**Product**
A small mobile robot that carries takeaway coffees from a café's counter to its tables and returns by itself.

**Who needs it and why**
- Cafés with few staff at peak hours. Staff load the cups, the guest takes them, and the robot goes back.
- We are a small firm and build to order for single cafés, 15 robots a year. Each may differ a little in colour or dress.
- Mid-priced: cost matters, but reliable service comes first.

**What it carries and mates with**
- Up to four lidded paper cups, 1.5 kg in all. Cups are 112 to 158 mm tall, 60 mm at the foot and 86 mm at the rim; lids are 90 mm.
- Our fanless computer: 116 × 112 × 48 mm, 480 g, 12 V, 15 W, VESA 75 holes.
- A 19 V adapter with a 5.5 × 2.5 mm plug, and later a floor dock that will follow the robot's design.

**Targets**
- Turns on the spot within a 450 mm circle.
- Tray top 450 to 600 mm above the floor; nothing but cups above 650 mm.
- 6.5 kg at most, so that one person can lift it.
- At least 0.25 m/s with drinks; 0.6 m/s empty under hand control.
- Crosses 10 mm door sills.
- Runs 2.5 hours on a charge.

**Safety and use**
- Finds its way on a stored map, with at least 200° of clear view.
- Stops before a downward step, and at a touch of 10 N on its front at foot height.
- Has an emergency stop, pressed from above with up to 40 N, which must not tip the robot.
- Knows when the drinks have been taken.
- Survives a hand pressing 150 N on any cup position.
- A full load of spilt coffee stays out of the electronics and is easily emptied.
- No cables in sight. The battery can be changed with hand tools.

## Design

## What the café asks of the machine

The robot comes to about 5.7 kg, so 7.2 kg laden, or 35 N on each driven wheel. Four cases size it:

- **Starting:** 0.5 m/s² needs 3.6 N, and rolling drag at 2 % adds 1.4 N. That is 5 N × 0.035 m / 2 = 0.09 N m a wheel.
- **A 10 mm sill:** a 70 mm wheel meets it at 44°, so 35 N × 0.035 m × 0.70 = 0.86 N m for a moment.
- **A hand on a cup position:** 150 N, ten times the weight of the whole payload, on something that must also weigh cups.
- **The stop button:** 40 N down, near the edge of a light machine.

## Layout

| Choice | Taken | Rejected, and why |
|---|---|---|
| Drive | Two wheels on the middle axle, fixed rollers front and rear | A swivel castor with the same 36 mm roller and 20 mm trail sweeps a 77 mm circle; a fixed fork needs a 30 × 41 mm well |
| Wheel mounting | Sprung arms | With the front roller on a 10 mm sill, the body stands on both rollers and rigid wheels hang 4.7 mm clear |
| Scanner | Between the body and a tray on four thin tubes | Above the tray, cups and hands block it; a full-height body leaves no window |
| Sensing the cups | One load cell under a common plate | A light gate per cup puts four sensors in the wet and cannot detect overload |
| Large shells | Powder-printed nylon | Moulds for 355 mm shells cannot be spread over 15 robots a year |

The base and drum are round, so the robot sweeps little more than its own outline when it turns. Its furthest point, on the bumper's facing, is about 197 mm from the turning centre.

The tray top is at 461 mm, 11 mm above the brief's lower limit, to shorten the lever of a push. The laden robot resists tipping with an estimated 4.2 N m, so 9.1 N there can start it over; at 541 mm it would be 7.8 N.

The scanner stands 112 mm ahead of centre. The front tubes hide about 4° each at 115° to either side, leaving 226° clear.

## Wheels that stay on the floor

Each gearcase is also the wheel's arm. It pivots 70 mm ahead of the axle and drops 20°, or 24 mm. Thrust at the floor acts 35 mm below the pivot, so driving presses the tyre down with half the thrust.

The spring gives 0.31 N/mm × 35 mm = 11 N, on nearly equal levers, so 11 N at the tyre with the arm up. At full drop the spring has shortened by 23 mm and about 3 N is left at the tyre. The rear roller is set 1.5 mm high. The tyres then carry most of the weight, and the robot can rock back only 0.6°.

The motor runs at 9,500 rpm and 5 mN m. Three spur stages, 63/18, 68/18 and 75/20, give 49.6 to 1:

- Speed: 9,500 / 49.6 × π × 0.07 m = 42 m/min, or 0.70 m/s.
- Rated torque: 0.005 × 49.6 × 0.85 = 0.21 N m, against 0.09.
- Peak at the 3 A limit: 0.033 × 49.6 × 0.85 = 1.4 N m, against 0.86.
- Output tooth at the peak: 1.4 N m / 18.75 mm = 75 N on a 7 mm face, about 50 MPa in acetal. That is allowed only briefly, so a wheel over its rated torque for 0.3 s ends the run.
- Outer axle bush: 35 N × 32.5 / 20.5 = 56 N. The 6 mm axle sees about 20 MPa there.

## Touch, steps and the stop button

The bumper covers the front half and moves 4 mm, all outside the drum. Two springs of 0.28 N/mm start with 7 mm of squeeze. The centre switch trips after 3.4 mm: 2 × 0.28 × 10.4 = 5.8 N, plus the three switches' levers. The switches are normally closed, so a broken lead reads as a hit.

The stroke is shorter than the stop, and behind it a foot would meet hard nylon. So a 12 mm strip of closed-cell foam faces the bumper's skirt. Laden at 0.3 m/s the robot carries 7.2 × 0.3² / 2 = 0.32 J, which 8 mm of crush takes up at 40 N on average; empty at 0.7 m/s it is 1.4 J and 175 N. The strip also meets a tall wall 7 mm before the bow tie does, where the bare bumper would come 5 mm after it.

Three sensors look down through the floor. The middle one leads the front roller by 37 mm. From 0.7 m/s even full grip at friction 0.6 needs 0.49 / (2 × 0.6 × 9.81) = 42 mm. So the robot keeps to 0.3 m/s when it drives itself or carries anything; 0.7 m/s is for hand control, empty.

The stop button stands 135 mm behind centre, right over the rear roller, so pressing it does not lever the robot over. It cuts the motors' supply and releases a relay that puts a braking resistor across each motor.

## A tray that weighs, catches and survives

Four tapered wells stand on a 5 kg bar cell. Cups pass 76 mm holes in the tray top. Five set screws in the bowl limit the plate's travel. The middle one touches at 4 kg, below the cell's rating; one under each well has a 0.8 mm gap. They are set by the scale's own reading, so print scatter does not enter the gaps.

The bowl's floor falls 6 mm to a plugged spout. Up to the posts' tops it has 957 cm² × 1.9 cm = 1.8 l, less what stands in it: about 1.5 l. The tray board's underside is at that level, inside a wall 12 mm higher.

## Pieces and how they are made

| Pieces | Material | Process | What it asks of the shape |
|---|---|---|---|
| Chassis, cover, drum, deck, tray shells | PA12 | Powder-printed on edge | 2.5 to 3 mm walls with ribs; radial screw slots, since two shells can differ by 0.9 mm |
| Bumper, wheel housings, gearcases and their covers, forks, hubs, scanner bracket, doors, cup plate | PA12 | Powder-printed; bearing and boss seats reamed | Stops, bosses and pegs in one piece |
| Pinions, wheel bosses | Brass C360 | Turned; pinions hobbed | Knurled seats; a set screw on the motor's shaft |
| Gears | Acetal | Turned, hobbed | Plain bores |
| Rollers, bumper pegs | Acetal | Turned | Plain round shapes |
| Axles | Stainless 303 | Turned, one flat milled | A shoulder and a knurl for the gear |
| Tubes, end plugs | Aluminium 6061-T6 | Sawn and turned; turned | 6.5 mm bore passes a lead with its plug |
| Shelf | Aluminium 5052-H32 | Laser-cut | Flat |
| Charging contacts | Brass C260, nickelled | Laser-cut, bent | Hat section |
| Tyres | Natural rubber | Pressed in a two-plate mould | Parts on the middle rib |
| Wheel and bumper springs | Stainless 304 | Coiled | Hooks; closed ends |
| Scanner seal | Foam | Laser-cut | Flat ring |
| Bumper facing | Foam | Cut from 12 mm sheet | Plain strip, bent round the skirt as it is glued |
| Boards | FR4 | Etched and assembled | Sockets round the edges |

Bought: motors with encoders, scanner, load cell, battery, switches, stop button, bushes, fasteners and a satin bow tie for the tray's front.

## Power and leads

The pack has 3 Ah cells and holds 14.8 V × 6 Ah = 89 Wh. At 25 W that lasts 3.6 hours. Cells of 2.2 Ah would give 2.6 hours when new, but 2.1 with a fifth of the capacity gone. The price is a longer charge, over 3 hours at the charger's 2 A. It charges from the rear socket or from two contacts in the floor beside the front roller.

The tray's lead runs down the left rear tube and the stop button's down the right one. Motor leads have slack for the arms' swing. The heavy leads' plugs fit no other socket.

## Building and servicing it

1. Build each wheel module aside: motor, gears, cover, wheel, then housing, pivot pin, switch and spring.
2. Glue the facing to the bumper. Fit rollers, contacts, sensors and bumper in the chassis, then the wheel modules and main board, and close the cover.
3. Fit the battery from below, then shelf and computer on top.
4. Build deck, tubes and tray as one upper body, pull its leads while the tray is open, and screw on the drum wall.
5. Lower it on, drive four long screws from below, and connect three plugs through the rear service door.

The battery comes out after two screws. A spill is drained by pulling the spout's plug over a shallow pan, slid in from behind; the spout is 123 mm above the deck.

## Check against the brief

Three changes called for below are not in the model: rollers in pairs set wide apart, range sensors aimed at the floor, and a rear bumper or a controller that never reverses.

- **Four cups, 1.5 kg:** met. Four small drinks weigh 1.5 kg; three of the largest weigh 1.8 kg, so the robot does not set off with more than 1.6 kg on the tray.
- **450 mm circle:** met, about 393 mm.
- **Heights:** met, 461 mm to the tray and 500 mm to the button.
- **6.5 kg:** met by estimate, 5.7 kg; to be weighed.
- **Speeds:** met, 0.3 and 0.70 m/s, against 0.25 and 0.6.
- **10 mm sill:** to be tested. Torque suffices, but the front roller needs a run-up, and so do the tyres: from rest they would need a friction of tan 44° = 0.97. Whichever balks at 0.3 m/s must be made larger.
- **2.5 hours:** met by estimate, 3.6 hours with a new pack and 14.8 V × 6 Ah × 0.8 / 25 W = 2.8 hours with a fifth of the capacity gone; to be timed.
- **Stored map, 200° view:** the view is met, 226°; finding its way is to be tested.
- **Downward steps:** missed at 0.7 m/s and in reverse. Ahead at 0.3 m/s to be tested: estimated stop 22 mm, against 37 mm. Before any robot is released, range sensors aimed at the floor further out, ahead and behind, must see the edge in time. Which sensors, and where they look past bumper and wheels, has to be worked out; braking trials at 0.7 m/s set their reach.
- **10 N touch:** to be tested. Straight ahead it takes about 6 N plus the levers and friction; flank hits also bend the shell. Above 10 N, it needs softer return springs. The 4 mm stroke is shorter than the stop, so the robot pushes harder for a moment, through the foam. How hard must be measured at 0.3 and 0.7 m/s before release; if it could still hurt a foot, the facing must be thicker, for which the 450 mm circle leaves 28 mm.
- **Stop button at 40 N:** to be tested; the push acts right over the rear roller.
- **Drinks taken:** met, by weight: the smallest drink, 0.37 kg, is 7 % of the cell's range.
- **150 N on a cup position:** missed at the outer edge of the front holes, 33 mm outside the tipping line: 150 N × 0.033 m = 5.0 N m tips the robot, against 4.2. The wide roller pairs would make it about 2 against 5.5. The cell is to be tested. A press on one well twists the cell as well as bending it, until the stops take over.
- **Spill:** about 1.5 l held, with no margin; to be tested.
- **Computer:** fit and supply met, with VESA 75 holes and 12 V × 3 A = 36 W for its 15 W. Its temperature inside the vented drum isn't shown, and must be measured at full load.
- **Adapter, hidden cables, battery change:** met. The socket takes the 5.5 × 2.5 mm plug at 19 V, leads run inside shells and tubes, and a hex key frees the battery door.
- **Colour and dress:** met; printed nylon can be dyed for each café, and the bow tie is only glued on.
- **Reliable service:** not shown; gear and motor life must be worked out from the café's daily distance.
- **Cost:** not costed; parts and printing must be priced for 15 robots, and the buyer asked for a ceiling.

Weak spots:

- Steadiness with hot drinks is missed. The laden robot resists tipping with an estimated 4.2 N m, so about 9 N sideways at the tray top can start it over. Leaning on the tray's rim tips it too. With hot coffee aboard that cannot stay: before any robot is released, the single rollers must become pairs set wide apart. The chassis floor has to be laid out anew for them, since the charging contacts and the bumper's side switches and pegs stand in their way. That moves the tipping line from 81 to about 100 mm off centre, but (4.2 N m + 71 N × 0.019 m) / 0.461 m = 12 N is still a light push: laden push and lean tests must decide whether it may carry hot drinks at all, and turns, sills, steps and the stop button be tried again.
- Nothing senses steps or touch behind it. Besides the range sensors it needs a rear bumper, or a controller that never reverses.
- The service door has no gasket, so the body must not be hosed. The spill test must wet its gap too; if coffee gets in, a gasket has to be added.

design.py (build123d, millimetres) builds the pieces and their assembly, and ends with product, the parts list, where each made piece names the folder of its shop programs. Part 1 of 3:

FILE: design.py
"""Barista: a coffee delivery robot on a two-wheel base. The front is -y, and the robot's left is +x."""

import math

from build123d import *


# Base. Bearings round the rim are degrees from the front, toward the left.
BASE_R = 175.75
BASE_TOP = 124.8  # inside the drum
FLOOR_Z = 15
WALL = 2.5
FLOOR_TOP = FLOOR_Z + WALL
RIM_Z = 84
SEAM_Z = RIM_Z - WALL
CORE_R = 163  # front wall and top cover, behind the bumper
TUCK, TUCK_Z = 6, 25  # the skirt is rounded in toward the floor
COVER_SCREW_R, COVER_SCREWS = 156.5, (19, 84, 152)
WELL_R, WELLS = 147, (72, 138)  # the drum's screws come up through these
SPIGOT_D, SPIGOT_PLAY = 8, 0.4  # a spigot on each well locates the top cover
SLOT_TRAVEL = 1  # two sintered shells differ by up to 0.9 across, so what joins them sits in radial slots
PANEL_HALF, PANEL_X, PANEL_Z = 60, 47, 63  # rear niche: switch, fuse, buttons, lamps and charging socket
BUTTONS, BUTTON_Z, LAMPS, LAMP_Z = (-13, 3, 19), 4, (-5, 11, 27), 2  # x of each, and height over the main board
BUTTON_WINDOW, BEEPER_X = (4.5, 8.5), 3
FUSE_X, FUSE_WINDOW = -27, (13, 13.5)  # 5 x 20 fuse holder
CABLE_WAY, CABLE_WAY_Y, CABLE_CURB = (84, 18), 122, 10  # in the top cover, for the computer's leads
STOP_SOCKET, STOP_SOCKET_Z = (-58, 112), BASE_TOP + 4  # in the top cover, just inside the service door

# Bumper
BUMPER_R, BUMPER_AHEAD, BUMPER_TOP = 179, 4, 86  # its centre lies ahead of the base's, so its whole stroke is outside the drum
BUMPER_TRAVEL, BUMPER_SWAY = 4, 4.2  # back, and sideways at its ends when one side is hit
BUMPER_END = -8
PAD_ARC, PAD_Z, PAD_PROUD = 78, 46, 1.5
FACING_ARC, FACING_Z, FACING_T = 74, (24, 44), 12  # foam on the raised skirt, for the blow that outlasts the stroke
BEAD_Z, BEAD_DIP, BEAD_DIP_ARC = 49.5, 2.5, 3  # the bead dips under the middle holes
BROW_HALF, BROW_Z = 28, 92
EYE_D, EYE_Z, EYES = 5, 79, (0, 56, -56)
MOUTH_D, WIDE_MOUTH_D = 6, 8
PORTS = (0, 64), (0, 55), (56, 60), (-56, 60), (62, 60), (-62, 60)  # bearing and height of the lower holes
PEG_X, PEG_Y, PEG_D, PEG_BORE, PEG_HEAD_D, PEG_HEAD = 66, -135, 8, 3.2, 14, 2
TAB_W, TAB_Z, TAB_T, SLIDE_PLAY = 18, 30, 3, 0.3
PEG_SEAT = 3  # depth of the peg in its post
PEG_NECK = PEG_SEAT + TAB_T + 2 * SLIDE_PLAY
TONGUE = (165, 168.5), (50, 62)  # carries each end in the chassis
RETURN_X, RETURN_Y, RETURN_Z = 50, -164, TAB_Z + TAB_T / 2  # return springs, level with the tabs
RETURN_SPRING = dict(wire=0.6, outer=8, active_coils=10, free_length=31, fitted_length=24, ends="closed")
# Centre, left and right switch: x, y and the way its lever points. The levers' tips lie between the pegs, so no hit moves them further than the pegs' stroke
FEELERS, FEELER_Z = ((29, -143, -1), (71, -104, -1), (-71, -104, 1)), 36
FINGER_W, LEAF_L, LEAF_T, LEAF_NOSE = 5, 18, 2, 3  # each finger presses its lever through a leaf that gives 1 mm under 2 N
# A hit on the flank bends the shell and gives less than the full stroke, so the side fingers' noses are longer; their leaves give once the levers are down
NOSE_EXTRAS, LEAF_SWING = (0, 1, 1), 4

# Wheels and their gearing; places are (ahead of the axle, z), and widths are from the middle outward
# The arms trail their pivots: driving presses the tyres down, and braking unloads them before the robot can nose over
TRACK, WHEEL_D, WHEEL_W = 230, 70, 21
RIM_D, TREAD, TREAD_BLOCKS, TYRE_KEYS, TYRE_STRETCH = 60, 1.5, 24, 6, 0.4
MODULE, BACKLASH, PRESSURE_ANGLE = 0.5, 0.05, 20
STAGES = (18, 63), (18, 68), (20, 75)  # teeth of pinion and wheel, from the motor on
RATIO = math.prod(wheel / pinion for pinion, wheel in STAGES)
TRAIN_SLOPE = 27
GEAR_X = (81.5, 85.5), (86.5, 91.5), (92.5, 99.5)  # faces of the three wheels
PINION_X = (81, 86.5), (85.5, 92), (91.5, 100)  # their pinions' teeth
SEAT_D, GEAR_PRESS = 7, 0.08  # knurled seats of the lay wheels
PIN_D, PIN_X, PIN_PLAY = 3, (78.5, 102.5), 0.03  # the lay pinions turn on these pins; pins and teeth run in a plastic-safe synthetic grease, NLGI 2
AXLE_D, AXLE_PLAY, AXLE_SEAT_D, AXLE_COLLAR_D = 6, 0.04, 8, 10
AXLE_X, AXLE_FLAT, AXLE_FLAT_L, AXLE_TAP = (79.5, 121), 2.3, 12, 9
BOSS_X, BOSS_D, BOSS_SEAT_L, BOSS_FLANGE_D, BOSS_FLANGE = (107.5, 123), 15, 7, 18, 1.5  # brass core of each wheel
BOSS_SCREW, BOSS_SCREW_Z = (4, 6), 4  # its set screw, which bears on the axle's flat
BUSH_X, END_FLOAT = (83.5, 102), 0.3  # seats of the two bushes' flanges
CASE_X, CASE_SPLIT, MOTOR_WALL = (77, 103), 92, 3.5
CASE_SCREWS = (-19, 54), (24, 71), (44, 29), (68, 49)
ARM_L, ARM_DROP = 70, 20
PIVOT_D, PIVOT_L, PIVOT_HOLE = 6, 60, 6.3
NOSE_Y, NOSE_Z = -36, 47  # the arm's upper stop
HORN_X, HORN_Y = (84, 90), (62, 72)
HORN_CAM_Z, HORN_CAM_D = 95, 3  # presses the wheel-drop switch
HOUSING_X, HOUSING_Y, HOUSING_WALL, ROOF_Z = (75.5, 128.5), (-39.5, 86), 3, 83  # inside faces
HOUSING_SCREWS, LUG_Z, LUG_T = ((66, -25), (66, 82), (138, 20)), 27.5, 6
PULL_Z, HOOK_PEG_D, HOOK_NECK, HOOK_LIP = 104, 4, 3, 1.2  # the spring's hooks, 6 inside, drop over these pegs
# The lengths are between horn and post; inside the hooks each is two pegs longer
WHEEL_SPRING = dict(wire=0.9, outer=8, active_coils=51, free_length=60, fitted_length=95, ends="hooks")

# Rollers, battery and what else the chassis carries
ROLLERS = (-115, 0), (135, 1.5)  # y, and height over the floor: the rear one is set high, so that the tyres carry the weight and the rollers hardly scrub in a turn
ROLLER_D, ROLLER_W, ROLLER_BORE = 36, 20, 4.1
FORK_HALF, FORK_Z, FORK_T, FORK_SCREW_X = (14.5, 20), 38, 5, 22
ROLLER_PIN = 4, 28
BATTERY, BATTERY_Y, DOOR, DOOR_T, DOOR_SCREW_Y = (74, 68, 38), 8, (120, 93), 3, 40.5
POCKET_X, POCKET_L, POCKET_TOP = (37, 56), 48, 42  # beside the battery, with room for a finger at each end of its plug
CONTACT_X, CONTACT_Y, CONTACT_Z = 45, -106, 13
CONTACT_T, CONTACT_R, CONTACT_W, CONTACT_H = 0.5, 0.5, 16, 11
CONTACT_PAD, CONTACT_SCREW, CONTACT_EAR = 12, 19, 27  # half lengths
BOARD_T, MAIN_HOLE, SMALL_BOARD_HOLE = 1.6, 3.2, 2.7
SENSOR_BOARD, SENSOR_SCREW_X, SENSOR_SOCKET = (30, 15), 11, (0, 4)
CLIFF_R, CLIFF_Z, CLIFF_BEARINGS = 151, 25, (0, 45, -45)
CLIFF_EYES, CLIFF_EYE_D = ((-3.2, -1.5), (3.2, -1.5)), 5  # lamp and receiver, each in a bore of its own
DOCK_R, DOCK_EYE = BUMPER_R - 7, 4  # the boards' faces inside the bumper, and the lens above their middle
MAIN_Z, MAIN_SLIDE = 63, 6  # the board is lowered, then slid back into the panel
MAIN_OUTLINE = (-69, 36), (-33, 36), (-33, 22), (33, 22), (33, 36), (69, 36), (69, 54), (84, 54), (84, 128), (35, 128), (35, 160), (-35, 160), (-35, 128), (-84, 128), (-84, 54), (-69, 54)
MAIN_SCREWS = (-62, 42), (62, 42), (0, 60), (-76, 118), (76, 118), (26, 145)
MAIN_RESTS = (-27, 152), (-22, 108), (24, 108), (-70, 80), (70, 80)
SOCKETS = {  # on the main board
    "computer": (-46, 122), "battery": (-28, 121), "main switch": (-12, 121), "stop button": (0, 121), "usb": (14, 122), "stop loop": (30, 122), "charger": (47, 122),
    "left lift": (79, 62), "left bumper": (79, 72), "left cliff": (79, 84), "left dock": (79, 96),
    "right lift": (-79, 62), "right bumper": (-79, 72), "right cliff": (-79, 84), "right dock": (-79, 96),
    "centre dock": (-12, 42), "centre cliff": (0, 42), "centre bumper": (12, 42),
    "left motor": (33, 42), "right motor": (-33, 42), "left contact": (50, 42), "right contact": (-50, 42),
}

# Drum, tubes and tray
DRUM_R, SHELL = 177.5, 3
DRUM_Z, SKIRT_LINE_Z, DRUM_SEAM_Z, DECK_Z = 94, 115, 178, 250
DECK_SCREW_R, DECK_SCREWS = 165, (20, 55, 125, 160)
SEAM_BREAK = 0.6
LIP, LIP_PLAY = 3, 0.5
VENTS, VENT_W, DRUM_VENT_Z = range(132, 229, 6), 4, (134, 164)  # at the rear
SERVICE_ARC, SERVICE_Z, SERVICE_SCREW_ARC, SERVICE_GAP = 28, (129, 173), 25.5, 0.4  # door at the rear, to the computer's ports and the plugs
SCUPPERS, SCUPPER_W = (100, 115), 12  # drains through the drum's flange
STOP_Y, STOP_RING_D = ROLLERS[1][0], 44  # the stop button stands on the tray behind the cups, and is pressed down onto the rear roller
SCANNER_Y, SCANNER_TOP, SCANNER_HEAD_D, SCANNER_TOP_D, SCANNER_COLLAR = 112, 280, 40, 36, 261
SCANNER_W, SCANNER_H, SCANNER_SHOULDER, SCANNER_PORT_Z, SCANNER_SCREWS = 50, 70, 33, 12, ((20, 20), (-20, -20))
SCANNER_Z = SCANNER_TOP - SCANNER_H
OPENING_Y, OPENING_D = 104, 60
SEAL_D, SEAL_T, SEAL_GAP = 49, 2, 1.4  # foam ring between the scanner's shoulder and the opening's floor
BRACKET_SCREWS, BRACKET_Z = (36, 15), 235
STANDOFF_L, STANDOFFS = 15, (68, 55)
SHELF, SHELF_Y, SHELF_R, SHELF_WINDOW = (152, 126, 2), 30, 8, 56
COMPUTER, VESA = (116, 112, 48), 75
POWER_PORT_X, USB_PORTS, PORT_Z = -33, (14, -15, 32), 16  # facing the service door; USB to the base, scanner and tray
TUBE_X, TUBE_Y, TUBE_D = 156, 39, 12
TUBE_WALL, TUBE_L, TUBE_Z, TUBE_SEAT_D, TUBE_SEAT_L = 1.5, 180, 224, 9.5, 16
PLUG_PRESS, PLUG_L, PLUG_FLANGE, PLUG_STUD, PLUG_THREAD, PLUG_BORE, PLUG_FUNNEL = 0.08, 14, 2, 11, 10, 6.5, 7.7
SOCKET_D, SOCKET_PLAY, SOCKET_FLOOR = 22, 0.3, 4
RING_CORD, RING_GROOVE, RING_Z = 2.5, (16, 3.4), DECK_Z - 6  # O-rings in the deck's sockets, squeezed by a fifth
TRAY_LEAD, STOP_LEAD = 3, 4.5  # one runs up each rear tube
TRAY_Z, TRAY_SEAM_Z, TRAY_TOP = 378, 417, 461  # low, so that a push on the tray has a short lever
TRAY_SCREW_R, TRAY_SCREWS = 164, (35, 145)
CUP_PITCH, CUP_HOLE_D = 108, 76
PLATE_Z, PLATE_WEB_Z, PLATE_RIB_Z, WELL_FLOOR = 414, 437, 423, 5
WELL_FOOT_D, WELL_MOUTH_D, WELL_DEPTH, FUNNEL_D, DRIP_LIP = 62, 70, 37.5, 90, 3
WELL_DRAIN_D, WELL_DRAIN_R = 8, 18  # three holes empty each well into the bowl
BOWL_FALL, DRAIN_D, DRAIN_Z, LIMBER = 6, 14, TRAY_Z - 5, (12, 8)  # the bowl's floor falls to a plugged spout, through notches in the ribs
CELL, CELL_Z, CELL_LOADED, CELL_FIXED = (12.7, 80), 406, (-7.5, 7.5), (47.5, 62.5)
CELL_SEAT, CELL_DEPTH, CELL_PLAY, CELL_PINCH, CELL_LEAD = 26, 4, 0.3, 0.02, 0.7  # each end of the cell lies in a pocket with a lead-in, between crush ribs
# Five overload stops: set screws in posts of the bowl, one under the cell's loaded end and one under each well, set from below and locked
OVERLOAD_SCREW, OVERLOAD_D, OVERLOAD_Z = (5, 12), 12, CELL_Z - 2  # the screws, and the posts' width and top
SPINE_W, TIE_T = 8, 2.5  # a spine joins the middle post to the cell's seat, and a tie each side the other posts
CELL_GAP, WELL_GAP = 0.3, 0.8  # the middle screw is set to touch with 4 kg on the plate; the others one turn back from the empty wells
TRAY_BOARD, TRAY_BOARD_X, TRAY_BOARD_Z, TRAY_BOARD_SCREWS = (36, 64), 120, 404, (14, 28)  # above any spill in the bowl
DAM_PLAY, DAM_T, DAM_Z = 1, 1.6, 416  # a wall keeps slops off the tray board
TRAY_SOCKETS = {"usb": (0, 26), "cell": (0, -26)}
CUP_RIM_D, CUP_FOOT_D, CUP_HEIGHTS, LID_D = 86, 60, (112, 135, 158), 90
RIPPLES, RIPPLE_DEPTH, RIPPLE_WAVE, RIPPLE_SWAY = 36, 0.5, 36, 3  # on the cups: count, depth, length of a wave, and its swing in degrees
BOW_Z, BOW_HALF, BOW_CORNER, KNOT = 426, 54, (46, 30), (18, 25, 12)
BOW_ROWS = (6, 9, 8, 3), (13, 15, 10, 6), (23, 23, 12, 7), (35, 27, 12, 4), (46, 31, 9, 1.5), (56, 33, 5, 0.3)  # x, half height, depth, crease

# Fasteners and bought units
PILOT, PILOT_SMALL, CLEAR_M3, CLEAR_M4, CLEAR_M5 = 2.3, 1.7, 3.4, 4.5, 5.5
INSERT_M3, INSERT_M4, INSERT_M5 = (4, 6), (5, 8), (6, 8)  # hole and length
MOTOR_D, MOTOR_L, MOTOR_BOSS_D, MOTOR_SCREW_X = 27.7, 37.8, 10, 8  # 385 can
MOTOR_SHAFT_D, MOTOR_SHAFT_L = 2.3, 12
PINION_BORE, PINION_HUB_D, PINION_HUB_L, SET_SCREW = 2.35, 7.5, 4, (2, 3)
KEYED_PLUG, KEYED_NOSE, KEYED_FLANGE, KEYED_PANEL = (7, 13, 12), (5, 11, 7), 1.5, 2  # body of each half, the part that goes in, and the socket's seat
BUSH_D, BUSH_L, BUSH_FLANGE_D, BUSH_FLANGE = 10, 6, 14, 2
SWITCH_T, SWITCH_PITCH, SWITCH_HINGE, SWITCH_TIP = 6.4, 9.5, (-8.6, 7.6), 7
SWITCH_PRESSED, SWITCH_SWING = 8.5, 10.5  # from the holes to the lever's tip at the stop; it switches at 9.1, and may go down to 8.3, the end of its swing
SWITCH_TAGS = -8, 0.8, 8  # common, normally open and normally closed
SHIM_D, SHIM_T, TUBE_NUT = 16, 1, (14, 3)  # DIN 988 10 x 16 x 1, and a thin M10 x 1 nut
SH_PLUG, SH_NOSE, SH_SOCKET = (5, 2.8, 2), (5, 1.9, 3), (6, 2.9, 4.3)  # JST SH, four ways: 5.7 across the plug's corners
ROCKER_CUTOUT, JACK_HOLE, STOP_HOLE = (19.4, 13), 12.2, 22.3
USB_A, USB_MINI, PLUG_PINCH = (12, 4.5, 10), (6.8, 3, 6), 0.02  # width, thickness and length of the plugs' shells, which the sockets pinch

UP = Align.CENTER, Align.CENTER, Align.MIN
CUT, KEEP = Mode.SUBTRACT, Mode.INTERSECT
SIDES = {"left": 1, "right": -1}
AHEAD = Rot(0, 0, 180)  # the wheel modules are drawn with y ahead and x to the right


def polar(radius, bearing):
    return radius * math.sin(math.radians(bearing)), -radius * math.cos(math.radians(bearing))


def ring_of(radius, bearings):
    """Places at these bearings, left and right."""
    return [polar(radius, side * bearing) for bearing in bearings for side in (1, -1)]


def four(x, y, centre=(0, 0)):
    return [(centre[0] + a * x, centre[1] + b * y) for a in (1, -1) for b in (1, -1)]


def turned_to(*bearings):
    """Repeats what is drawn at the front at each of these bearings."""
    return Locations(*[Rot(0, 0, bearing) for bearing in bearings])


def on_train(distance):
    return distance * math.cos(math.radians(TRAIN_SLOPE)), WHEEL_D / 2 + distance * math.sin(math.radians(TRAIN_SLOPE))


CENTRES = [MODULE * (pinion + wheel) / 2 for pinion, wheel in STAGES]
MOTOR, LAY_1, LAY_2, AXLE = (on_train(sum(CENTRES[k:])) for k in range(4))
PIVOT = ARM_L, WHEEL_D / 2
MOTOR_SCREWS = [(MOTOR[0] - way * MOTOR_SCREW_X * math.sin(math.radians(TRAIN_SLOPE)),
                 MOTOR[1] + way * MOTOR_SCREW_X * math.cos(math.radians(TRAIN_SLOPE))) for way in (1, -1)]


def dropped_horn(z):
    """Where the horn's rear face crosses the height z when the wheel hangs."""
    drop = math.radians(ARM_DROP)
    return PIVOT[0] + (HORN_Y[0] - PIVOT[0]) / math.cos(drop) - (z - PIVOT[1]) * math.tan(drop)


PULL_X = sum(HORN_X) / 2
POST_Y = HORN_Y[0] - WHEEL_SPRING["fitted_length"]
HOOK_SEAT, HOOK_TOP, HOOK_INSET = PULL_Z - 1, PULL_Z + HOOK_NECK + 1, HOOK_PEG_D / 2 + 0.2
ROOF_TOP = ROOF_Z + WALL
LIFT_SWITCH = PULL_X + SWITCH_TIP - 1, round(dropped_horn(ROOF_TOP + SWITCH_T / 2) - HORN_CAM_D / 2 - SWITCH_PRESSED, 1)
BAY_TOP = FLOOR_Z + DOOR_T + BATTERY[2] + 0.4
SHELF_Z = BASE_TOP + STANDOFF_L
COMPUTER_Z = SHELF_Z + SHELF[2]
TUBES = four(TUBE_X, TUBE_Y)
CUPS = four(CUP_PITCH / 2, CUP_PITCH / 2)
PEGS, PEG_Z = ((PEG_X, PEG_Y), (-PEG_X, PEG_Y)), TAB_Z - SLIDE_PLAY - PEG_SEAT
DOOR_SCREWS = (0, BATTERY_Y + DOOR_SCREW_Y), (0, BATTERY_Y - DOOR_SCREW_Y)
BATTERY_SOCKET = sum(POCKET_X) / 2, BATTERY_Y
BUMPER_CENTRE = Pos(0, -BUMPER_AHEAD)
DOCK_Z = EYE_Z - DOCK_EYE
SERVICE_SCREWS, SERVICE_SCREW_Z = (180 - SERVICE_SCREW_ARC, 180 + SERVICE_SCREW_ARC), sum(SERVICE_Z) / 2
CELL_MIDDLE = (CELL_LOADED[0] + CELL_FIXED[1]) / 2
CELL_ENDS = CELL_MIDDLE - CELL[1] / 2, CELL_MIDDLE + CELL[1] / 2
OVERLOAD_POSTS = [(0, sum(CELL_LOADED) / 2), *CUPS]
OVERLOAD_TIPS = [CELL_Z - CELL_GAP] + [PLATE_Z - WELL_FLOOR - WELL_GAP] * len(CUPS)
CONTACT_SCREWS = four(CONTACT_X, CONTACT_SCREW, (0, CONTACT_Y))
CONTACT_SEAT = CONTACT_Z + CONTACT_H - CONTACT_T
SENSOR_SCREWS = (SENSOR_SCREW_X, 0), (-SENSOR_SCREW_X, 0)
MODULE_SCREWS = [(side * x, -ahead) for side in (1, -1) for x, ahead in HOUSING_SCREWS]


def switch_holes(x, y):
    return [(x + way * SWITCH_PITCH / 2, y) for way in (1, -1)]


def fork_screws(y):
    return [(way * FORK_SCREW_X, y) for way in (1, -1)]


def shim_way(x, y):
    """The way that the slot for a tube's inner shim opens."""
    return Vector(-math.copysign(1, x), math.copysign(1, y)).normalized()


# ---- Features that many pieces use


def rods(d, z0, z1, places=((0, 0),), mode=Mode.ADD):
    with Locations(*[(x, y, min(z0, z1)) for x, y in places]):
        Cylinder(d / 2, abs(z1 - z0), align=UP, mode=mode)


def rods_y(d, y0, y1, places, mode=Mode.ADD):
    """Cylinders along y, at places (x, z)."""
    with Locations(*[(x, (y0 + y1) / 2, z) for x, z in places]):
        Cylinder(d / 2, abs(y1 - y0), rotation=(90, 0, 0), mode=mode)


def rods_x(d, x0, x1, places, mode=Mode.ADD):
    """Cylinders along x, at places (y, z)."""
    with Locations(*[((x0 + x1) / 2, y, z) for y, z in places]):
        Cylinder(d / 2, abs(x1 - x0), rotation=(0, 90, 0), mode=mode)


def block(xs, ys, zs, mode=Mode.ADD):
    with Locations(tuple(sum(span) / 2 for span in (xs, ys, zs))):
        Box(*(abs(b - a) for a, b in (xs, ys, zs)), mode=mode)


def span(middle, half):
    return middle - half, middle + half


def lead_in(d, z, way, places=((0, 0),), size=0.5):
    """Chamfers the mouths at z of holes that run up (way 1) or down (-1) from there."""
    with Locations(*[Location((x, y, z), (0 if way > 0 else 180, 0, 0)) for x, y in places]):
        Cone(d / 2 + size, d / 2, size, align=UP, mode=CUT)


def radial_slots(d, z0, z1, places, mouth=0):
    """Slots d wide that point at the robot's axis: they centre and clock a shell, and leave its size free. mouth chamfers their lower end."""
    def ovals(wide):
        with BuildSketch(Plane.XY.offset(z0)) as sketch:
            with Locations(*[Location((x, y), math.degrees(math.atan2(y, x))) for x, y in places]):
                SlotOverall(wide + SLOT_TRAVEL, wide)
        return sketch.sketch

    extrude(ovals(d), z1 - z0, mode=CUT)
    if mouth:
        extrude(ovals(d + 2 * mouth), mouth, taper=45, mode=CUT)


def outline(*corners, plane=Plane.XZ):
    """A closed sketch; a third number rounds that corner."""
    with BuildSketch(plane) as sketch:
        Polygon(*[corner[:2] for corner in corners], align=None)
        for x, y, radius in (corner for corner in corners if len(corner) == 3):
            fillet(sketch.vertices().sort_by_distance((x, y, 0))[0], radius)
    return sketch.sketch


def countersink(point, way, d, size):
    """Chamfers the mouth of a hole that runs this way from the point."""
    with Locations(Plane(point, z_dir=way)):
        Cone(d / 2 + size, d / 2, size, align=UP, mode=CUT)


def socket_window(place, z0, z1):
    """The cut-out that a keyed socket snaps into."""
    block(*[span(middle, size / 2 + 0.2) for middle, size in zip(place, KEYED_PLUG)], (z0, z1), CUT)


def spun(*corners, start=90, arc=360):
    """A half section (r, z) revolved from the bearing start."""
    with BuildPart(mode=Mode.PRIVATE) as solid:
        revolve(outline(*corners, plane=Plane.XZ.rotated((0, 0, start - 90))), Axis.Z, arc)
    return solid.part


def ring(r0, r1, z0, z1):
    return spun((r0, z0), (r1, z0), (r1, z1), (r0, z1))


def slab(width, length, radius, z0, z1, centre=(0, 0), mode=Mode.ADD):
    with BuildSketch(Plane.XY.offset(z0)) as sketch:
        with Locations(centre):
            RectangleRounded(width, length, radius)
    extrude(sketch.sketch, z1 - z0, mode=mode)


def teeth(count, z):
    """An involute spur gear's face, with a tooth on +x."""
    pitch = MODULE * count / 2
    base, tip, root = pitch * math.cos(math.radians(PRESSURE_ANGLE)), pitch + MODULE, pitch - 1.25 * MODULE
    involute = lambda r: math.tan(math.acos(base / r)) - math.acos(base / r)
    half = lambda r: (math.pi * MODULE / 2 - BACKLASH) / (2 * pitch) + involute(pitch) - involute(max(r, base))
    point = lambda r, k, way: (r * math.cos(k * math.tau / count + way * half(r)), r * math.sin(k * math.tau / count + way * half(r)), z)
    foot, edges = max(base, root), []
    for k in range(count):
        for way in (-1, 1):
            edges.append(Edge.make_three_point_arc(*(point(r, k, way) for r in (foot, (foot + tip) / 2, tip))))
            if root < base:
                edges.append(Edge.make_line(point(root, k, way), point(base, k, way)))
        edges += [Edge.make_line(point(tip, k, -1), point(tip, k, 1)), Edge.make_line(point(root, k, 1), point(root, k + 1, -1))]
    return Face(Wire(edges))


# ---- Base


def make_chassis():
    inner = CORE_R - WALL
    with BuildPart() as room:
        add(spun((0, FLOOR_TOP), (BASE_R - TUCK - 1.4, FLOOR_TOP), (BASE_R - WALL, TUCK_Z + 0.7, 10), (BASE_R - WALL, SEAM_Z), (0, SEAM_Z)))
        block(span(0, BASE_R), (-BASE_R, WALL), (0, SEAM_Z), CUT)
        rods(2 * inner, FLOOR_TOP, SEAM_Z)
        block(span(0, PANEL_HALF + WALL), (inner, BASE_R), (PANEL_Z - 18, SEAM_Z), CUT)
    with BuildPart() as chassis:
        add(spun((0, FLOOR_Z), (BASE_R - TUCK, FLOOR_Z), (BASE_R, TUCK_Z, 12), (BASE_R, SEAM_Z), (0, SEAM_Z), arc=180))
        rods(2 * CORE_R, FLOOR_Z, SEAM_Z)
        add(room.part, mode=CUT)

        # Floor ribs
        rib = FLOOR_TOP, FLOOR_TOP + 9
        for half, y in ((142, 96), (160, 60), (71, -45), (71, -76)):
            block(span(0, half), span(y, 1), rib)
        for side in (1, -1):
            block(span(side * 57, 1), (-151, 160), rib)
        with turned_to(COVER_SCREWS[-1], -COVER_SCREWS[-1]):
            block(span(0, 1), (-COVER_SCREW_R, 1 - BASE_R), (TUCK_Z + 5, SEAM_Z - 4))

        # Posts for the top cover, and wells with spigots for the drum's screws
        posts, wells = ring_of(COVER_SCREW_R, COVER_SCREWS), ring_of(WELL_R, WELLS)
        rods(9, RETURN_Z, SEAM_Z, posts[:2])
        rods(9, FLOOR_TOP, SEAM_Z, posts[2:])
        rods(PILOT, SEAM_Z - 9, SEAM_Z, posts, CUT)
        rods(14, FLOOR_TOP, SEAM_Z, wells)
        with Locations(*[(x, y, SEAM_Z) for x, y in wells]):
            add(spun((0, 0), (SPIGOT_D / 2, 0), (SPIGOT_D / 2, 1.5), (SPIGOT_D / 2 - 0.4, 2), (0, 2)))
        rods(10, FLOOR_Z, SEAM_Z - 3, wells, CUT)
        radial_slots(CLEAR_M4, FLOOR_Z, SEAM_Z + 2, wells)
        lead_in(10, FLOOR_Z, 1, wells)

        # Wheel openings, each with a curb that locates its housing
        front, back = -HOUSING_Y[1], -HOUSING_Y[0]
        for side in (1, -1):
            middle, half = side * sum(HOUSING_X) / 2, (HOUSING_X[1] - HOUSING_X[0]) / 2
            block(span(middle, half + HOUSING_WALL + 2.3), (front - 2.3, back + HOUSING_WALL + 2.3), (FLOOR_TOP, FLOOR_TOP + 3))
            block(span(middle, half + HOUSING_WALL + 0.3), (front - 0.3, back + HOUSING_WALL + 0.3), (FLOOR_TOP, FLOOR_TOP + 3), CUT)
            block(span(middle, half), (4 - ARM_L, back), (FLOOR_Z, FLOOR_TOP), CUT)
            for way in (1, -1):  # keepers at the ends of the pivot pin
                block(span(middle + way * (PIVOT_L / 2 + 1.8), 1.5), span(-ARM_L, 5), (FLOOR_TOP, PIVOT[1] + 4))
        rods(8, FLOOR_TOP, LUG_Z, MODULE_SCREWS)
        rods(PILOT, LUG_Z - 8.5, LUG_Z, MODULE_SCREWS, CUT)

        # Roller wells
        for y, lift in ROLLERS:
            seat = FORK_Z + lift
            block(span(0, FORK_HALF[0] + 2.3), span(y, FORK_HALF[1] + 2.3), (FLOOR_TOP, seat))
            block(span(0, FORK_SCREW_X), span(y, 1.5), (FLOOR_TOP, seat))
            block(span(0, FORK_HALF[0] + 0.3), span(y, FORK_HALF[1] + 0.3), (FLOOR_Z, seat), CUT)
            rods(8, FLOOR_TOP, seat, fork_screws(y))
            rods(PILOT, seat - 9.5, seat, fork_screws(y), CUT)

        # Battery bay, open downward
        wide, long = BATTERY[0] + 1, BATTERY[1] + 1
        slab(DOOR[0] + 6, DOOR[1] + 6, 6, FLOOR_TOP, FLOOR_Z + DOOR_T + WALL, (0, BATTERY_Y))
        slab(wide + 4, long + 4, 4, FLOOR_TOP, BAY_TOP + 2, (0, BATTERY_Y))
        block((POCKET_X[0], POCKET_X[1] + 2), span(BATTERY_Y, POCKET_L / 2 + 2), (FLOOR_TOP, POCKET_TOP + KEYED_PANEL))
        rods(9, FLOOR_TOP, FLOOR_TOP + 11, DOOR_SCREWS)
        block(POCKET_X, span(BATTERY_Y, POCKET_L / 2), (FLOOR_Z, POCKET_TOP), CUT)
        slab(wide, long, 1, FLOOR_Z, BAY_TOP, (0, BATTERY_Y), CUT)
        slab(DOOR[0] + 0.6, DOOR[1] + 0.6, 4.3, FLOOR_Z, FLOOR_Z + DOOR_T, (0, BATTERY_Y), CUT)
        rods(INSERT_M3[0], FLOOR_Z, FLOOR_Z + DOOR_T + INSERT_M3[1] + 2, DOOR_SCREWS, CUT)
        socket_window(BATTERY_SOCKET, POCKET_TOP, POCKET_TOP + KEYED_PANEL)

        # Charging contacts
        rods(8, FLOOR_TOP, CONTACT_SEAT, CONTACT_SCREWS)
        rods(PILOT, CONTACT_SEAT - 7, CONTACT_SEAT, CONTACT_SCREWS, CUT)
        for side in (1, -1):
            block(span(side * CONTACT_X, CONTACT_W / 2 + 0.4), span(CONTACT_Y, CONTACT_PAD + 0.4), (FLOOR_Z, FLOOR_TOP), CUT)

        # Cliff sensors look through the floor, each from a hood that parts its lamp from its receiver
        with turned_to(*CLIFF_BEARINGS):
            screws, eyes = ([(x, y - CLIFF_R) for x, y in places] for places in (SENSOR_SCREWS, CLIFF_EYES))
            rods(6, FLOOR_TOP, CLIFF_Z, screws)
            rods(PILOT_SMALL, CLIFF_Z - 6.5, CLIFF_Z, screws, CUT)
            block(span(0, 7.2), span(eyes[0][1], 3.8), (FLOOR_TOP, CLIFF_Z - 0.3))
            rods(CLIFF_EYE_D, FLOOR_Z, CLIFF_Z, eyes, CUT)
        with turned_to(*EYES):  # notches for the dock receivers' plugs, which move with the bumper
            block(span(0, 12), (2 - inner, -CORE_R - 1), (DOCK_Z - 11, SEAM_Z), CUT)

        # Posts for the main board
        rods(7, FLOOR_TOP + 3, MAIN_Z, MAIN_SCREWS[:2])
        rods(7, FLOOR_TOP, MAIN_Z, MAIN_SCREWS[2:])
        rods(5, FLOOR_TOP, MAIN_Z, MAIN_RESTS)
        rods(PILOT, MAIN_Z - 8.5, MAIN_Z, MAIN_SCREWS, CUT)

        # The bumper's posts, spring sockets, switch seats and windows
        rods(14, FLOOR_TOP, TAB_Z - SLIDE_PLAY, PEGS)
        rods(PEG_D + 0.2, PEG_Z, TAB_Z, PEGS, CUT)
        rods(PILOT, PEG_Z - 8.5, TAB_Z, PEGS, CUT)
        springs, floor = [(RETURN_X, RETURN_Z), (-RETURN_X, RETURN_Z)], RETURN_Y + RETURN_SPRING["fitted_length"]
        rods_y(13, floor + WALL, floor - 14.5, springs)
        rods_y(RETURN_SPRING["outer"] + 1, floor, -CORE_R, springs, CUT)
        for side in (1, -1):
            block(span(side * PEG_X, TAB_W / 2 + 1), (PEG_Y - 6.5, -CORE_R), (TAB_Z - SLIDE_PLAY, TAB_Z + TAB_T + SLIDE_PLAY), CUT)
            block((side * (inner - WALL), side * (TONGUE[0][1] + BUMPER_SWAY)), (BUMPER_END - 16, WALL), span(sum(TONGUE[1]) / 2, 6 + SLIDE_PLAY), CUT)
        for x, y, way in FEELERS:
            block(span(x, 8), span(y, 3.2), (FLOOR_TOP, FEELER_Z))
            rods(PILOT_SMALL, FEELER_Z - 8, FEELER_Z, switch_holes(x, y), CUT)
            tip = x + way * SWITCH_TIP
            block((tip + way * 3, tip - way * (LEAF_L + FINGER_W + 1)), (y - SWITCH_PRESSED - LEAF_NOSE, -CORE_R), span(FEELER_Z + SWITCH_T / 2, FINGER_W / 2 + 1), CUT)

        # Rear niche
        block(span(0, PANEL_HALF), (CORE_R, BASE_R), span(PANEL_Z, 15.5), CUT)
        block(span(-PANEL_X, ROCKER_CUTOUT[0] / 2), (inner - 5, CORE_R), span(PANEL_Z, ROCKER_CUTOUT[1] / 2), CUT)
        rods_y(JACK_HOLE, inner - 5, CORE_R, [(PANEL_X, PANEL_Z)], CUT)
        board = MAIN_Z + BOARD_T
        block(span(FUSE_X, FUSE_WINDOW[0] / 2), (inner - 1, CORE_R), (board - 0.4, board - 0.4 + FUSE_WINDOW[1]), CUT)
        for x in BUTTONS:
            block(span(x, BUTTON_WINDOW[0] / 2), (inner - 1, CORE_R), span(board + BUTTON_Z, BUTTON_WINDOW[1] / 2), CUT)
        rods_y(4, inner - 1, CORE_R, [(x, board + LAMP_Z) for x in LAMPS], CUT)
        rods_y(2, inner - 1, CORE_R, [(BEEPER_X + 4 * k, board + 11) for k in range(-2, 3)], CUT)  # the beeper's grille
    return chassis.part


def make_top_cover():
    inner, under = CORE_R - WALL, BASE_TOP - WALL
    posts, wells, studs = ring_of(COVER_SCREW_R, COVER_SCREWS), ring_of(WELL_R, WELLS), four(*STANDOFFS, (0, SHELF_Y))
    with BuildPart() as cover:
        add(spun((0, under), (inner, under, 1.5), (inner, SEAM_Z), (CORE_R, SEAM_Z), (CORE_R, BASE_TOP, 4), (0, BASE_TOP)))
        add(spun((inner, SEAM_Z), (BASE_R, SEAM_Z), (BASE_R, RIM_Z, 2), (inner, RIM_Z), arc=180))  # brim over the rear wall

        # Ribs, columns and bosses
        for y in (SHELF_Y - STANDOFFS[1], SHELF_Y + STANDOFFS[1]):
            block(span(0, math.sqrt((inner + 1) ** 2 - y**2)), span(y, 1), (under - 8, under))
        for side in (1, -1):
            block(span(side * (STANDOFFS[0] + 3), 1), span(0, 145), (under - 8, under))
        rods(10.5, SEAM_Z, under, posts)
        rods(7, SEAM_Z + WALL, BASE_TOP, posts, CUT)
        radial_slots(CLEAR_M3, SEAM_Z, BASE_TOP, posts)
        rods(13, SEAM_Z, under, wells)
        radial_slots(SPIGOT_D + SPIGOT_PLAY, SEAM_Z, SEAM_Z + 2.3, wells, mouth=0.5)
        radial_slots(CLEAR_M4, SEAM_Z, BASE_TOP, wells)
        rods(11, BASE_TOP - 12, under, studs)
        rods(INSERT_M4[0], BASE_TOP - INSERT_M4[1] - 2, BASE_TOP, studs, CUT)

        # The cable way has a curb against spills; the stop button's socket snaps into a thinner seat
        slab(CABLE_WAY[0] + 4, CABLE_WAY[1] + 4, 8, under, BASE_TOP + CABLE_CURB, (0, CABLE_WAY_Y))
        slab(*CABLE_WAY, 6, under, BASE_TOP + CABLE_CURB, (0, CABLE_WAY_Y), CUT)
        slab(KEYED_PLUG[0] + 8, KEYED_PLUG[1] + 10, 2, BASE_TOP, STOP_SOCKET_Z, STOP_SOCKET)
        slab(KEYED_PLUG[0] + 3, KEYED_PLUG[1] + 5, 1, under, STOP_SOCKET_Z - KEYED_PANEL, STOP_SOCKET, CUT)
        socket_window(STOP_SOCKET, under, STOP_SOCKET_Z)
    return cover.part


def bumper_shell():
    """About its own centre."""
    inner, pad, lip, under = BUMPER_R - WALL, BUMPER_R + PAD_PROUD, CORE_R + 5, BUMPER_TOP - WALL
    with BuildPart(mode=Mode.PRIVATE) as shell:
        add(spun((lip + 2, FLOOR_Z), (BUMPER_R - TUCK + 0.8, FLOOR_Z), (BUMPER_R, TUCK_Z, 12), (BUMPER_R, BUMPER_TOP, 2), (lip, BUMPER_TOP),
                 (lip, under), (inner, under), (inner, TUCK_Z + 0.7, 10), start=-90, arc=180))
        block(span(0, pad), (BUMPER_END + BUMPER_AHEAD, 1), (0, BUMPER_TOP), CUT)
        add(spun((BUMPER_R - TUCK, FLOOR_Z), (pad - 1.5, FLOOR_Z, 1.5), (pad, FLOOR_Z + 6, 10), (pad, PAD_Z, 1.2), (BUMPER_R - 1, PAD_Z), (BUMPER_R - 1, TUCK_Z),
                 start=-PAD_ARC, arc=2 * PAD_ARC))  # the raised skirt
        for z, start, end in ((BEAD_Z, -PAD_ARC, -BEAD_DIP_ARC), (BEAD_Z - BEAD_DIP, -BEAD_DIP_ARC - 0.5, BEAD_DIP_ARC + 0.5), (BEAD_Z, BEAD_DIP_ARC, PAD_ARC)):
            add(spun((BUMPER_R - 1, z - 1.5), (BUMPER_R + 1, z - 1.5), (BUMPER_R + 1, z, 1), (BUMPER_R - 1, z + 2.5), start=start, arc=end - start))
        brow = math.degrees(math.asin(BROW_HALF / BUMPER_R))
        add(spun((BUMPER_R - 8.5, under + 1), (BUMPER_R - 4, under + 1), (BUMPER_R - 4, BROW_Z, 1.5), (BUMPER_R - 8.5, BROW_Z), start=-brow, arc=2 * brow))

        # Each dock receiver stands on two bosses, with its lens in a recess right behind its eye
        with turned_to(*EYES):
            screws = [(x, DOCK_Z) for x, _ in SENSOR_SCREWS]
            rods_y(6, -DOCK_R, -inner - 0.5, screws)
            rods_y(PILOT_SMALL, -DOCK_R, -DOCK_R - 5.5, screws, CUT)
            rods_y(8, -DOCK_R, -inner - 1, [(0, EYE_Z)], CUT)
        for bearing, z in (*PORTS, *((bearing, EYE_Z) for bearing in EYES)):
            mouth = (WIDE_MOUTH_D if abs(bearing) == EYES[1] else MOUTH_D) / 2
            with Locations(Rot(0, 0, bearing) * Location((0, -BUMPER_R - 0.1, z), (-90, 0, 0))):
                add(spun((0, 0), (mouth, 0), (EYE_D / 2, 1), (EYE_D / 2, 4), (0, 4)), mode=CUT)
    return shell.part


def finger_places(x, y, way, extra):
    """A switch finger at rest: x of its tip and root, y of its leaf and nose."""
    tip, leaf = x + way * SWITCH_TIP, y - SWITCH_PRESSED - BUMPER_TRAVEL - LEAF_NOSE
    return tip, tip - way * LEAF_L, leaf, leaf + LEAF_NOSE + extra


def bumper_fittings():
    """Tabs, tongues, spring seats and switch fingers"""
    front = -BUMPER_R - BUMPER_AHEAD
    with BuildPart(mode=Mode.PRIVATE) as fittings:
        for side in (1, -1):
            slab(TAB_W, 60, 5, TAB_Z, TAB_Z + TAB_T, (side * PEG_X, PEG_Y + 10 - 30))
            with BuildSketch(Plane.XY.offset(TAB_Z)):
                with Locations((side * PEG_X, PEG_Y - BUMPER_TRAVEL / 2)):
                    SlotOverall(PEG_D + BUMPER_TRAVEL, PEG_D + 2 * SLIDE_PLAY, rotation=90)
            extrude(amount=TAB_T, mode=CUT)
            block([side * x for x in TONGUE[0]], (BUMPER_END - 12, 8), TONGUE[1])
            block((side * TONGUE[0][0], side * BUMPER_R), (BUMPER_END - 12, BUMPER_END), TONGUE[1])
            rods_y(11, RETURN_Y, front, [(side * RETURN_X, RETURN_Z)])
            rods_y(RETURN_SPRING["outer"] - 2, RETURN_Y, RETURN_Y + 5, [(side * RETURN_X, RETURN_Z)])
        for (x, y, way), extra in zip(FEELERS, NOSE_EXTRAS):
            tip, root, leaf, nose = finger_places(x, y, way, extra)
            back = root - way * FINGER_W
            finger = outline((back, front), (back, leaf, 1), (tip - way * 2, leaf), (tip - way * 2, nose), (tip + way * 2, nose), (tip + way * 2, leaf - LEAF_T), (root, leaf - LEAF_T, 1.5), (root, front),
                             plane=Plane.XY.offset(FEELER_Z + (SWITCH_T - FINGER_W) / 2))
            extrude(finger, FINGER_W, dir=(0, 0, 1))
        rods(2 * BUMPER_R - WALL, FLOOR_Z, BUMPER_TOP, [(0, -BUMPER_AHEAD)], KEEP)
    return fittings.part


def make_bumper():
    with BuildPart() as bumper:
        add(BUMPER_CENTRE * bumper_shell())
        add(bumper_fittings())
    return bumper.part

def make_bumper_facing():
    """About the bumper's own centre; a plain strip, drawn as it lies when glued on."""
    pad, (low, high) = BUMPER_R + PAD_PROUD, FACING_Z
    with BuildPart() as strip:
        add(spun((pad, low), (pad + FACING_T, low), (pad + FACING_T, high), (pad, high), start=-FACING_ARC, arc=2 * FACING_ARC))
    return strip.part


def make_bumper_peg():
    with BuildPart() as peg:
        rods(PEG_D, 0, PEG_NECK)
        rods(PEG_HEAD_D, PEG_NECK, PEG_NECK + PEG_HEAD)
        chamfer(peg.edges().group_by(Axis.Z)[0], 0.3)
        rods(PEG_BORE, 0, PEG_NECK + PEG_HEAD, mode=CUT)
    return peg.part


def make_coil(spring):
    with BuildPart() as coil:
        rods(spring["outer"], 0, spring["fitted_length"])
        rods(spring["outer"] - 2 * spring["wire"], 0, spring["fitted_length"], mode=CUT)
    return coil.part


def make_bumper_spring():
    return make_coil(RETURN_SPRING)


def make_wheel_spring():
    return make_coil(WHEEL_SPRING)


def make_battery_door():
    with BuildPart() as door:
        slab(*DOOR, 4, 0, DOOR_T)
        chamfer(door.edges().group_by(Axis.Z)[-1], 0.5)
        holes = (0, DOOR_SCREW_Y), (0, -DOOR_SCREW_Y)
        rods(CLEAR_M3, 0, DOOR_T, holes, CUT)
        lead_in(CLEAR_M3, 0, 1, holes, 1.66)  # ISO 10642 M3
        slab(24, 6, 2.9, 0, 1.4, (0, BATTERY[1] / 2 - 4), CUT)  # nail grip
    return door.part


def make_roller_fork():
    x, y = FORK_HALF
    axis = ROLLER_D / 2
    with BuildPart() as fork:
        extrude(outline((-y, FORK_Z), (-y, axis + 4), (-5, axis - 6, 5), (5, axis - 6, 5), (y, axis + 4), (y, FORK_Z), plane=Plane.YZ), x, both=True)
        block(span(0, ROLLER_W / 2 + 0.5), span(0, y), (0, FORK_Z), CUT)
        slab(2 * x + 4.6, 2 * y + 4.6, 2, FORK_Z, FORK_Z + FORK_T)
        slab(2 * FORK_SCREW_X + 9, 9, 4.4, FORK_Z, FORK_Z + FORK_T)
        rods(CLEAR_M3, FORK_Z, FORK_Z + FORK_T, [(FORK_SCREW_X, 0), (-FORK_SCREW_X, 0)], CUT)
        rods_x(ROLLER_PIN[0] + 0.2, -x, x, [(0, axis)], CUT)
    return fork.part


ROLLER_EDGE = 4


def make_roller():
    with BuildPart() as roller:
        rods(ROLLER_D, 0, ROLLER_W)
        fillet(roller.edges().filter_by(GeomType.CIRCLE), ROLLER_EDGE)
        rods(ROLLER_BORE, 0, ROLLER_W, mode=CUT)
        lead_in(ROLLER_BORE, 0, 1)
        lead_in(ROLLER_BORE, ROLLER_W, -1)
    return roller.part


def make_charging_contact():
    t, r, top = CONTACT_T, CONTACT_R, CONTACT_H
    half = [(CONTACT_PAD, 0, r + t), (CONTACT_PAD, top - t, r), (CONTACT_EAR, top - t), (CONTACT_EAR, top), (CONTACT_PAD - t, top, r + t), (CONTACT_PAD - t, t, r)]
    other = [(-corner[0], *corner[1:]) for corner in half]
    with BuildPart() as contact:
        extrude(outline(*half, *other[::-1]), CONTACT_W / 2, both=True)
        rods(CLEAR_M3, 0, top, [(CONTACT_SCREW, 0), (-CONTACT_SCREW, 0)], CUT)
    return contact.part


def make_board(corners, holes=(), hole_d=None):
    with BuildPart() as board:
        extrude(outline(*[(x, y, 2) for x, y in corners], plane=Plane.XY), BOARD_T)
        if holes:
            rods(hole_d, 0, BOARD_T, holes, CUT)
    return board.part


def rectangle(width, length):
    return [(a * width / 2, b * length / 2) for a, b in ((-1, -1), (1, -1), (1, 1), (-1, 1))]


def make_main_board():
    return make_board(MAIN_OUTLINE, MAIN_SCREWS, MAIN_HOLE)


def make_cliff_board():
    return make_board(rectangle(*SENSOR_BOARD), SENSOR_SCREWS, SMALL_BOARD_HOLE)


def make_dock_board():
    return make_board(rectangle(*SENSOR_BOARD), SENSOR_SCREWS, SMALL_BOARD_HOLE)


def make_tray_board():
    return make_board(rectangle(*TRAY_BOARD), four(*TRAY_BOARD_SCREWS), SMALL_BOARD_HOLE)


# ---- Wheel modules. Gearcase and cover are drawn with their shafts along z; none of it is seen from outside


def case_outline(inset, z):
    """The gearcase's side: a belt round the output wheel, the first lay wheel, the motor and the pivot."""
    circles = [(Vector(*centre), radius - inset) for centre, radius in ((AXLE, 23), (PIVOT, 8), (MOTOR, 16), (LAY_1, 19.8))]
    with BuildSketch(Plane.XY.offset(z)) as side:
        corners = []
        for (a, ra), (b, rb) in zip(circles, circles[1:] + circles[:1]):
            out = (b - a).normalized().rotate(Axis.Z, -math.degrees(math.acos((ra - rb) / (b - a).length)))
            corners += [a + out * ra, b + out * rb]
        with BuildLine():
            for k, (centre, radius) in enumerate(circles):
                Line(corners[2 * k], corners[2 * k + 1])
                TangentArc(corners[2 * k], corners[2 * k - 1], tangent=corners[2 * k] - corners[2 * k + 1])
        make_face()
    return side.sketch


def make_right_gearcase():
    back, floor = CASE_X[0], CASE_X[0] + MOTOR_WALL
    with BuildPart() as case:
        extrude(case_outline(0, back), CASE_SPLIT - back)
        extrude(case_outline(1.4, CASE_SPLIT), 1.5)  # lap against dust
        rods(9.6, CASE_SPLIT, CASE_SPLIT + 1.5, CASE_SCREWS, CUT)
        rods(14.6, CASE_SPLIT, CASE_SPLIT + 1.5, [PIVOT], CUT)
        block((NOSE_Y, -15), (NOSE_Z - 6, NOSE_Z), (back, CASE_SPLIT))
        extrude(outline((HORN_Y[0], MOTOR[1]), (HORN_Y[1] + 2, MOTOR[1]), (HORN_Y[1], HOOK_SEAT, 3), (HORN_Y[0], HOOK_SEAT), plane=Plane.XY.offset(HORN_X[0])), HORN_X[1] - HORN_X[0])
        rods(HORN_CAM_D, *HORN_X, [(HORN_Y[0], HORN_CAM_Z)])
        extrude(case_outline(WALL, floor), CASE_SPLIT + 2 - floor, mode=CUT)
        rods(9, back, CASE_SPLIT, CASE_SCREWS)
        rods(PILOT, CASE_SPLIT - 11.5, CASE_SPLIT, CASE_SCREWS, CUT)
        rods(14, HOUSING_X[0] + SLIDE_PLAY, CASE_SPLIT, [PIVOT])
        rods(PIVOT_HOLE, HOUSING_X[0], CASE_SPLIT, [PIVOT], CUT)
        lead_in(PIVOT_HOLE, CASE_SPLIT, -1, [PIVOT])
        rods_y(HOOK_PEG_D, HOOK_SEAT, HOOK_TOP, [(HORN_Y[0] + HOOK_INSET, PULL_X)])  # the spring's peg and its lip
        rods_y(HOOK_PEG_D, HOOK_SEAT + HOOK_NECK, HOOK_TOP, [(HORN_Y[0] + HOOK_INSET + HOOK_LIP, PULL_X)])
        rods(16, floor, BUSH_X[0], [AXLE])
        rods(BUSH_D, back, BUSH_X[0], [AXLE], CUT)
        lead_in(BUSH_D, BUSH_X[0], -1, [AXLE])
        for centre, face in ((LAY_1, GEAR_X[0][0]), (LAY_2, GEAR_X[1][0])):
            rods(8, floor, face - END_FLOAT, [centre])
            rods(PIN_D - PIN_PLAY, PIN_X[0] - END_FLOAT, face, [centre], CUT)  # a shoulder here and one in the cover trap the pin
            rods(PIN_D - 1, back, face, [centre], CUT)
            lead_in(PIN_D - PIN_PLAY, face - END_FLOAT, -1, [centre], 0.3)
        rods(MOTOR_BOSS_D + PIN_PLAY, back, floor, [MOTOR], CUT)
        lead_in(MOTOR_BOSS_D + PIN_PLAY, back, 1, [MOTOR], 0.3)
        rods(2.8, back, floor, MOTOR_SCREWS, CUT)
    return case.part


def make_right_gear_cover():
    face, inside = CASE_X[1], CASE_X[1] - WALL
    with BuildPart() as cover:
        extrude(case_outline(0, CASE_SPLIT), face - CASE_SPLIT)
        extrude(case_outline(WALL, CASE_SPLIT), inside - CASE_SPLIT, mode=CUT)
        extrude(case_outline(1, CASE_SPLIT), 2, mode=CUT)
        rods(9, CASE_SPLIT, face, CASE_SCREWS)
        rods(6.2, CASE_SPLIT + 3, face, CASE_SCREWS, CUT)
        rods(CLEAR_M3, CASE_SPLIT, face, CASE_SCREWS, CUT)
        rods(14, CASE_SPLIT, face, [PIVOT])
        rods(12, face, HOUSING_X[1] - SLIDE_PLAY, [PIVOT])
        rods(PIVOT_HOLE, CASE_SPLIT, HOUSING_X[1], [PIVOT], CUT)
        lead_in(PIVOT_HOLE, HOUSING_X[1] - SLIDE_PLAY, -1, [PIVOT])
        rods(19, face, BUSH_X[1] + BUSH_L - BUSH_FLANGE, [AXLE])
        rods(BUSH_FLANGE_D + 0.6, inside, BUSH_X[1], [AXLE], CUT)
        rods(BUSH_D, inside, BUSH_X[1] + BUSH_L, [AXLE], CUT)
        lead_in(BUSH_D, BUSH_X[1], 1, [AXLE])
        for centre, end in ((LAY_1, PINION_X[1][1]), (LAY_2, PINION_X[2][1])):
            rods(8, end + END_FLOAT, face, [centre])
            rods(6, face, face + 1, [centre])
            rods(PIN_D + PIN_PLAY, end, PIN_X[1] + END_FLOAT, [centre], CUT)
            rods(PIN_D - 1, end, face + 1, [centre], CUT)
            lead_in(PIN_D + PIN_PLAY, end + END_FLOAT, 1, [centre], 0.3)
    return cover.part


def make_right_wheel_housing():
    (x0, x1), (y0, y1), wall = HOUSING_X, HOUSING_Y, HOUSING_WALL
    with BuildPart() as housing:
        extrude(outline((y0 - wall, FLOOR_TOP), (y1, FLOOR_TOP), (y1, PIVOT[1] + 9), (PIVOT[0] - 8, ROOF_TOP), (y0 - wall, ROOF_TOP, 6), plane=Plane.YZ.offset(x0 - wall)), x1 - x0 + 2 * wall)
        extrude(outline((y0, FLOOR_Z), (y1 + 1, FLOOR_Z), (y1 + 1, ROOF_Z), (y0, ROOF_Z, 3), plane=Plane.YZ.offset(x0)), x1 - x0, mode=CUT)
        low = PIVOT[1] + 8  # the motor swings over this part of the inner wall
        extrude(outline((31, low, 14), (y1 + 1, low), (y1 + 1, ROOF_Z), (31, ROOF_Z, 3), plane=Plane.YZ.offset(x0 - wall)), wall, mode=CUT)

        # Upper stop for the arm's nose; the end of the roof's slot is the lower stop for its horn
        extrude(outline((y0, NOSE_Z), (NOSE_Y + 9, NOSE_Z), (NOSE_Y + 9, NOSE_Z + 4), (y0, NOSE_Z + 20), plane=Plane.YZ.offset(x0)), CASE_SPLIT - x0)
        extrude(outline((dropped_horn(ROOF_Z), ROOF_Z), (y1, ROOF_Z), (y1, ROOF_TOP), (dropped_horn(ROOF_TOP), ROOF_TOP), plane=Plane.YZ.offset(HORN_X[0] - 1.5)), HORN_X[1] - HORN_X[0] + 3, mode=CUT)

        # Spring post and switch seat
        extrude(outline((y0 - wall, ROOF_Z - 5), (y0, ROOF_Z - 5), (y0, ROOF_Z), (POST_Y + 14, ROOF_Z), (POST_Y + 14, ROOF_TOP), (POST_Y, ROOF_TOP + 9), (POST_Y, HOOK_SEAT), (y0 - wall, HOOK_SEAT, 3),
                        plane=Plane.YZ.offset(HORN_X[0])), HORN_X[1] - HORN_X[0])
        rods(HOOK_PEG_D, HOOK_SEAT, HOOK_TOP, [(PULL_X, POST_Y - HOOK_INSET)])
        rods(HOOK_PEG_D, HOOK_SEAT + HOOK_NECK, HOOK_TOP, [(PULL_X, POST_Y - HOOK_INSET - HOOK_LIP)])
        block(span(LIFT_SWITCH[0], 8), span(LIFT_SWITCH[1], 3), (ROOF_Z - 5, ROOF_Z))
        rods(PILOT_SMALL, ROOF_Z - 5, ROOF_TOP, switch_holes(*LIFT_SWITCH), CUT)

        for x, y in HOUSING_SCREWS:
            rods(8, LUG_Z, LUG_Z + LUG_T, [(x, y)])
            block((x, x0 if x < x0 else x1), span(y, 4), (LUG_Z, LUG_Z + LUG_T))
        rods(CLEAR_M3, LUG_Z, LUG_Z + LUG_T, HOUSING_SCREWS, CUT)
        rods_x(PIVOT_HOLE, x0 - wall, x1 + wall, [PIVOT], CUT)
    return housing.part


def make_left_gearcase():
    return mirror(make_right_gearcase(), about=Plane.XY)


def make_left_gear_cover():
    return mirror(make_right_gear_cover(), about=Plane.XY)


def make_left_wheel_housing():
    return mirror(make_right_wheel_housing(), about=Plane.YZ)


def width(faces):
    return faces[1] - faces[0]


PINION_L = width(PINION_X[0]) + PINION_HUB_L
SET_SCREW_Z = width(PINION_X[0]) + 1.5


def make_motor_pinion():
    with BuildPart() as pinion:
        extrude(teeth(STAGES[0][0], 0), width(PINION_X[0]), dir=(0, 0, 1))
        rods(PINION_HUB_D, width(PINION_X[0]), PINION_L)
        rods(PINION_BORE, 0, PINION_L, mode=CUT)
        rods_x(SET_SCREW[0], 0, PINION_HUB_D, [(0, SET_SCREW_Z)], CUT)  # M2
    return pinion.part


def make_lay_pinion(stage):
    """The pinion of this stage, with a knurled seat for the wheel of the stage before."""
    seat = width(GEAR_X[stage - 1])
    with BuildPart() as pinion:
        rods(SEAT_D + GEAR_PRESS, 0, seat)
        chamfer(pinion.edges().group_by(Axis.Z)[0], 0.4)
        extrude(teeth(STAGES[stage][0], seat), width(PINION_X[stage]), dir=(0, 0, 1))
        rods(PIN_D + PIN_PLAY, 0, seat + width(PINION_X[stage]), mode=CUT)
    return pinion.part


def make_gear(stage, bore):
    with BuildPart() as gear:
        extrude(teeth(STAGES[stage][1], 0), width(GEAR_X[stage]), dir=(0, 0, 1))
        rods(bore, 0, width(GEAR_X[stage]), mode=CUT)
        lead_in(bore, 0, 1)
        lead_in(bore, width(GEAR_X[stage]), -1)
    return gear.part


def make_first_lay_pinion():
    return make_lay_pinion(1)


def make_second_lay_pinion():
    return make_lay_pinion(2)
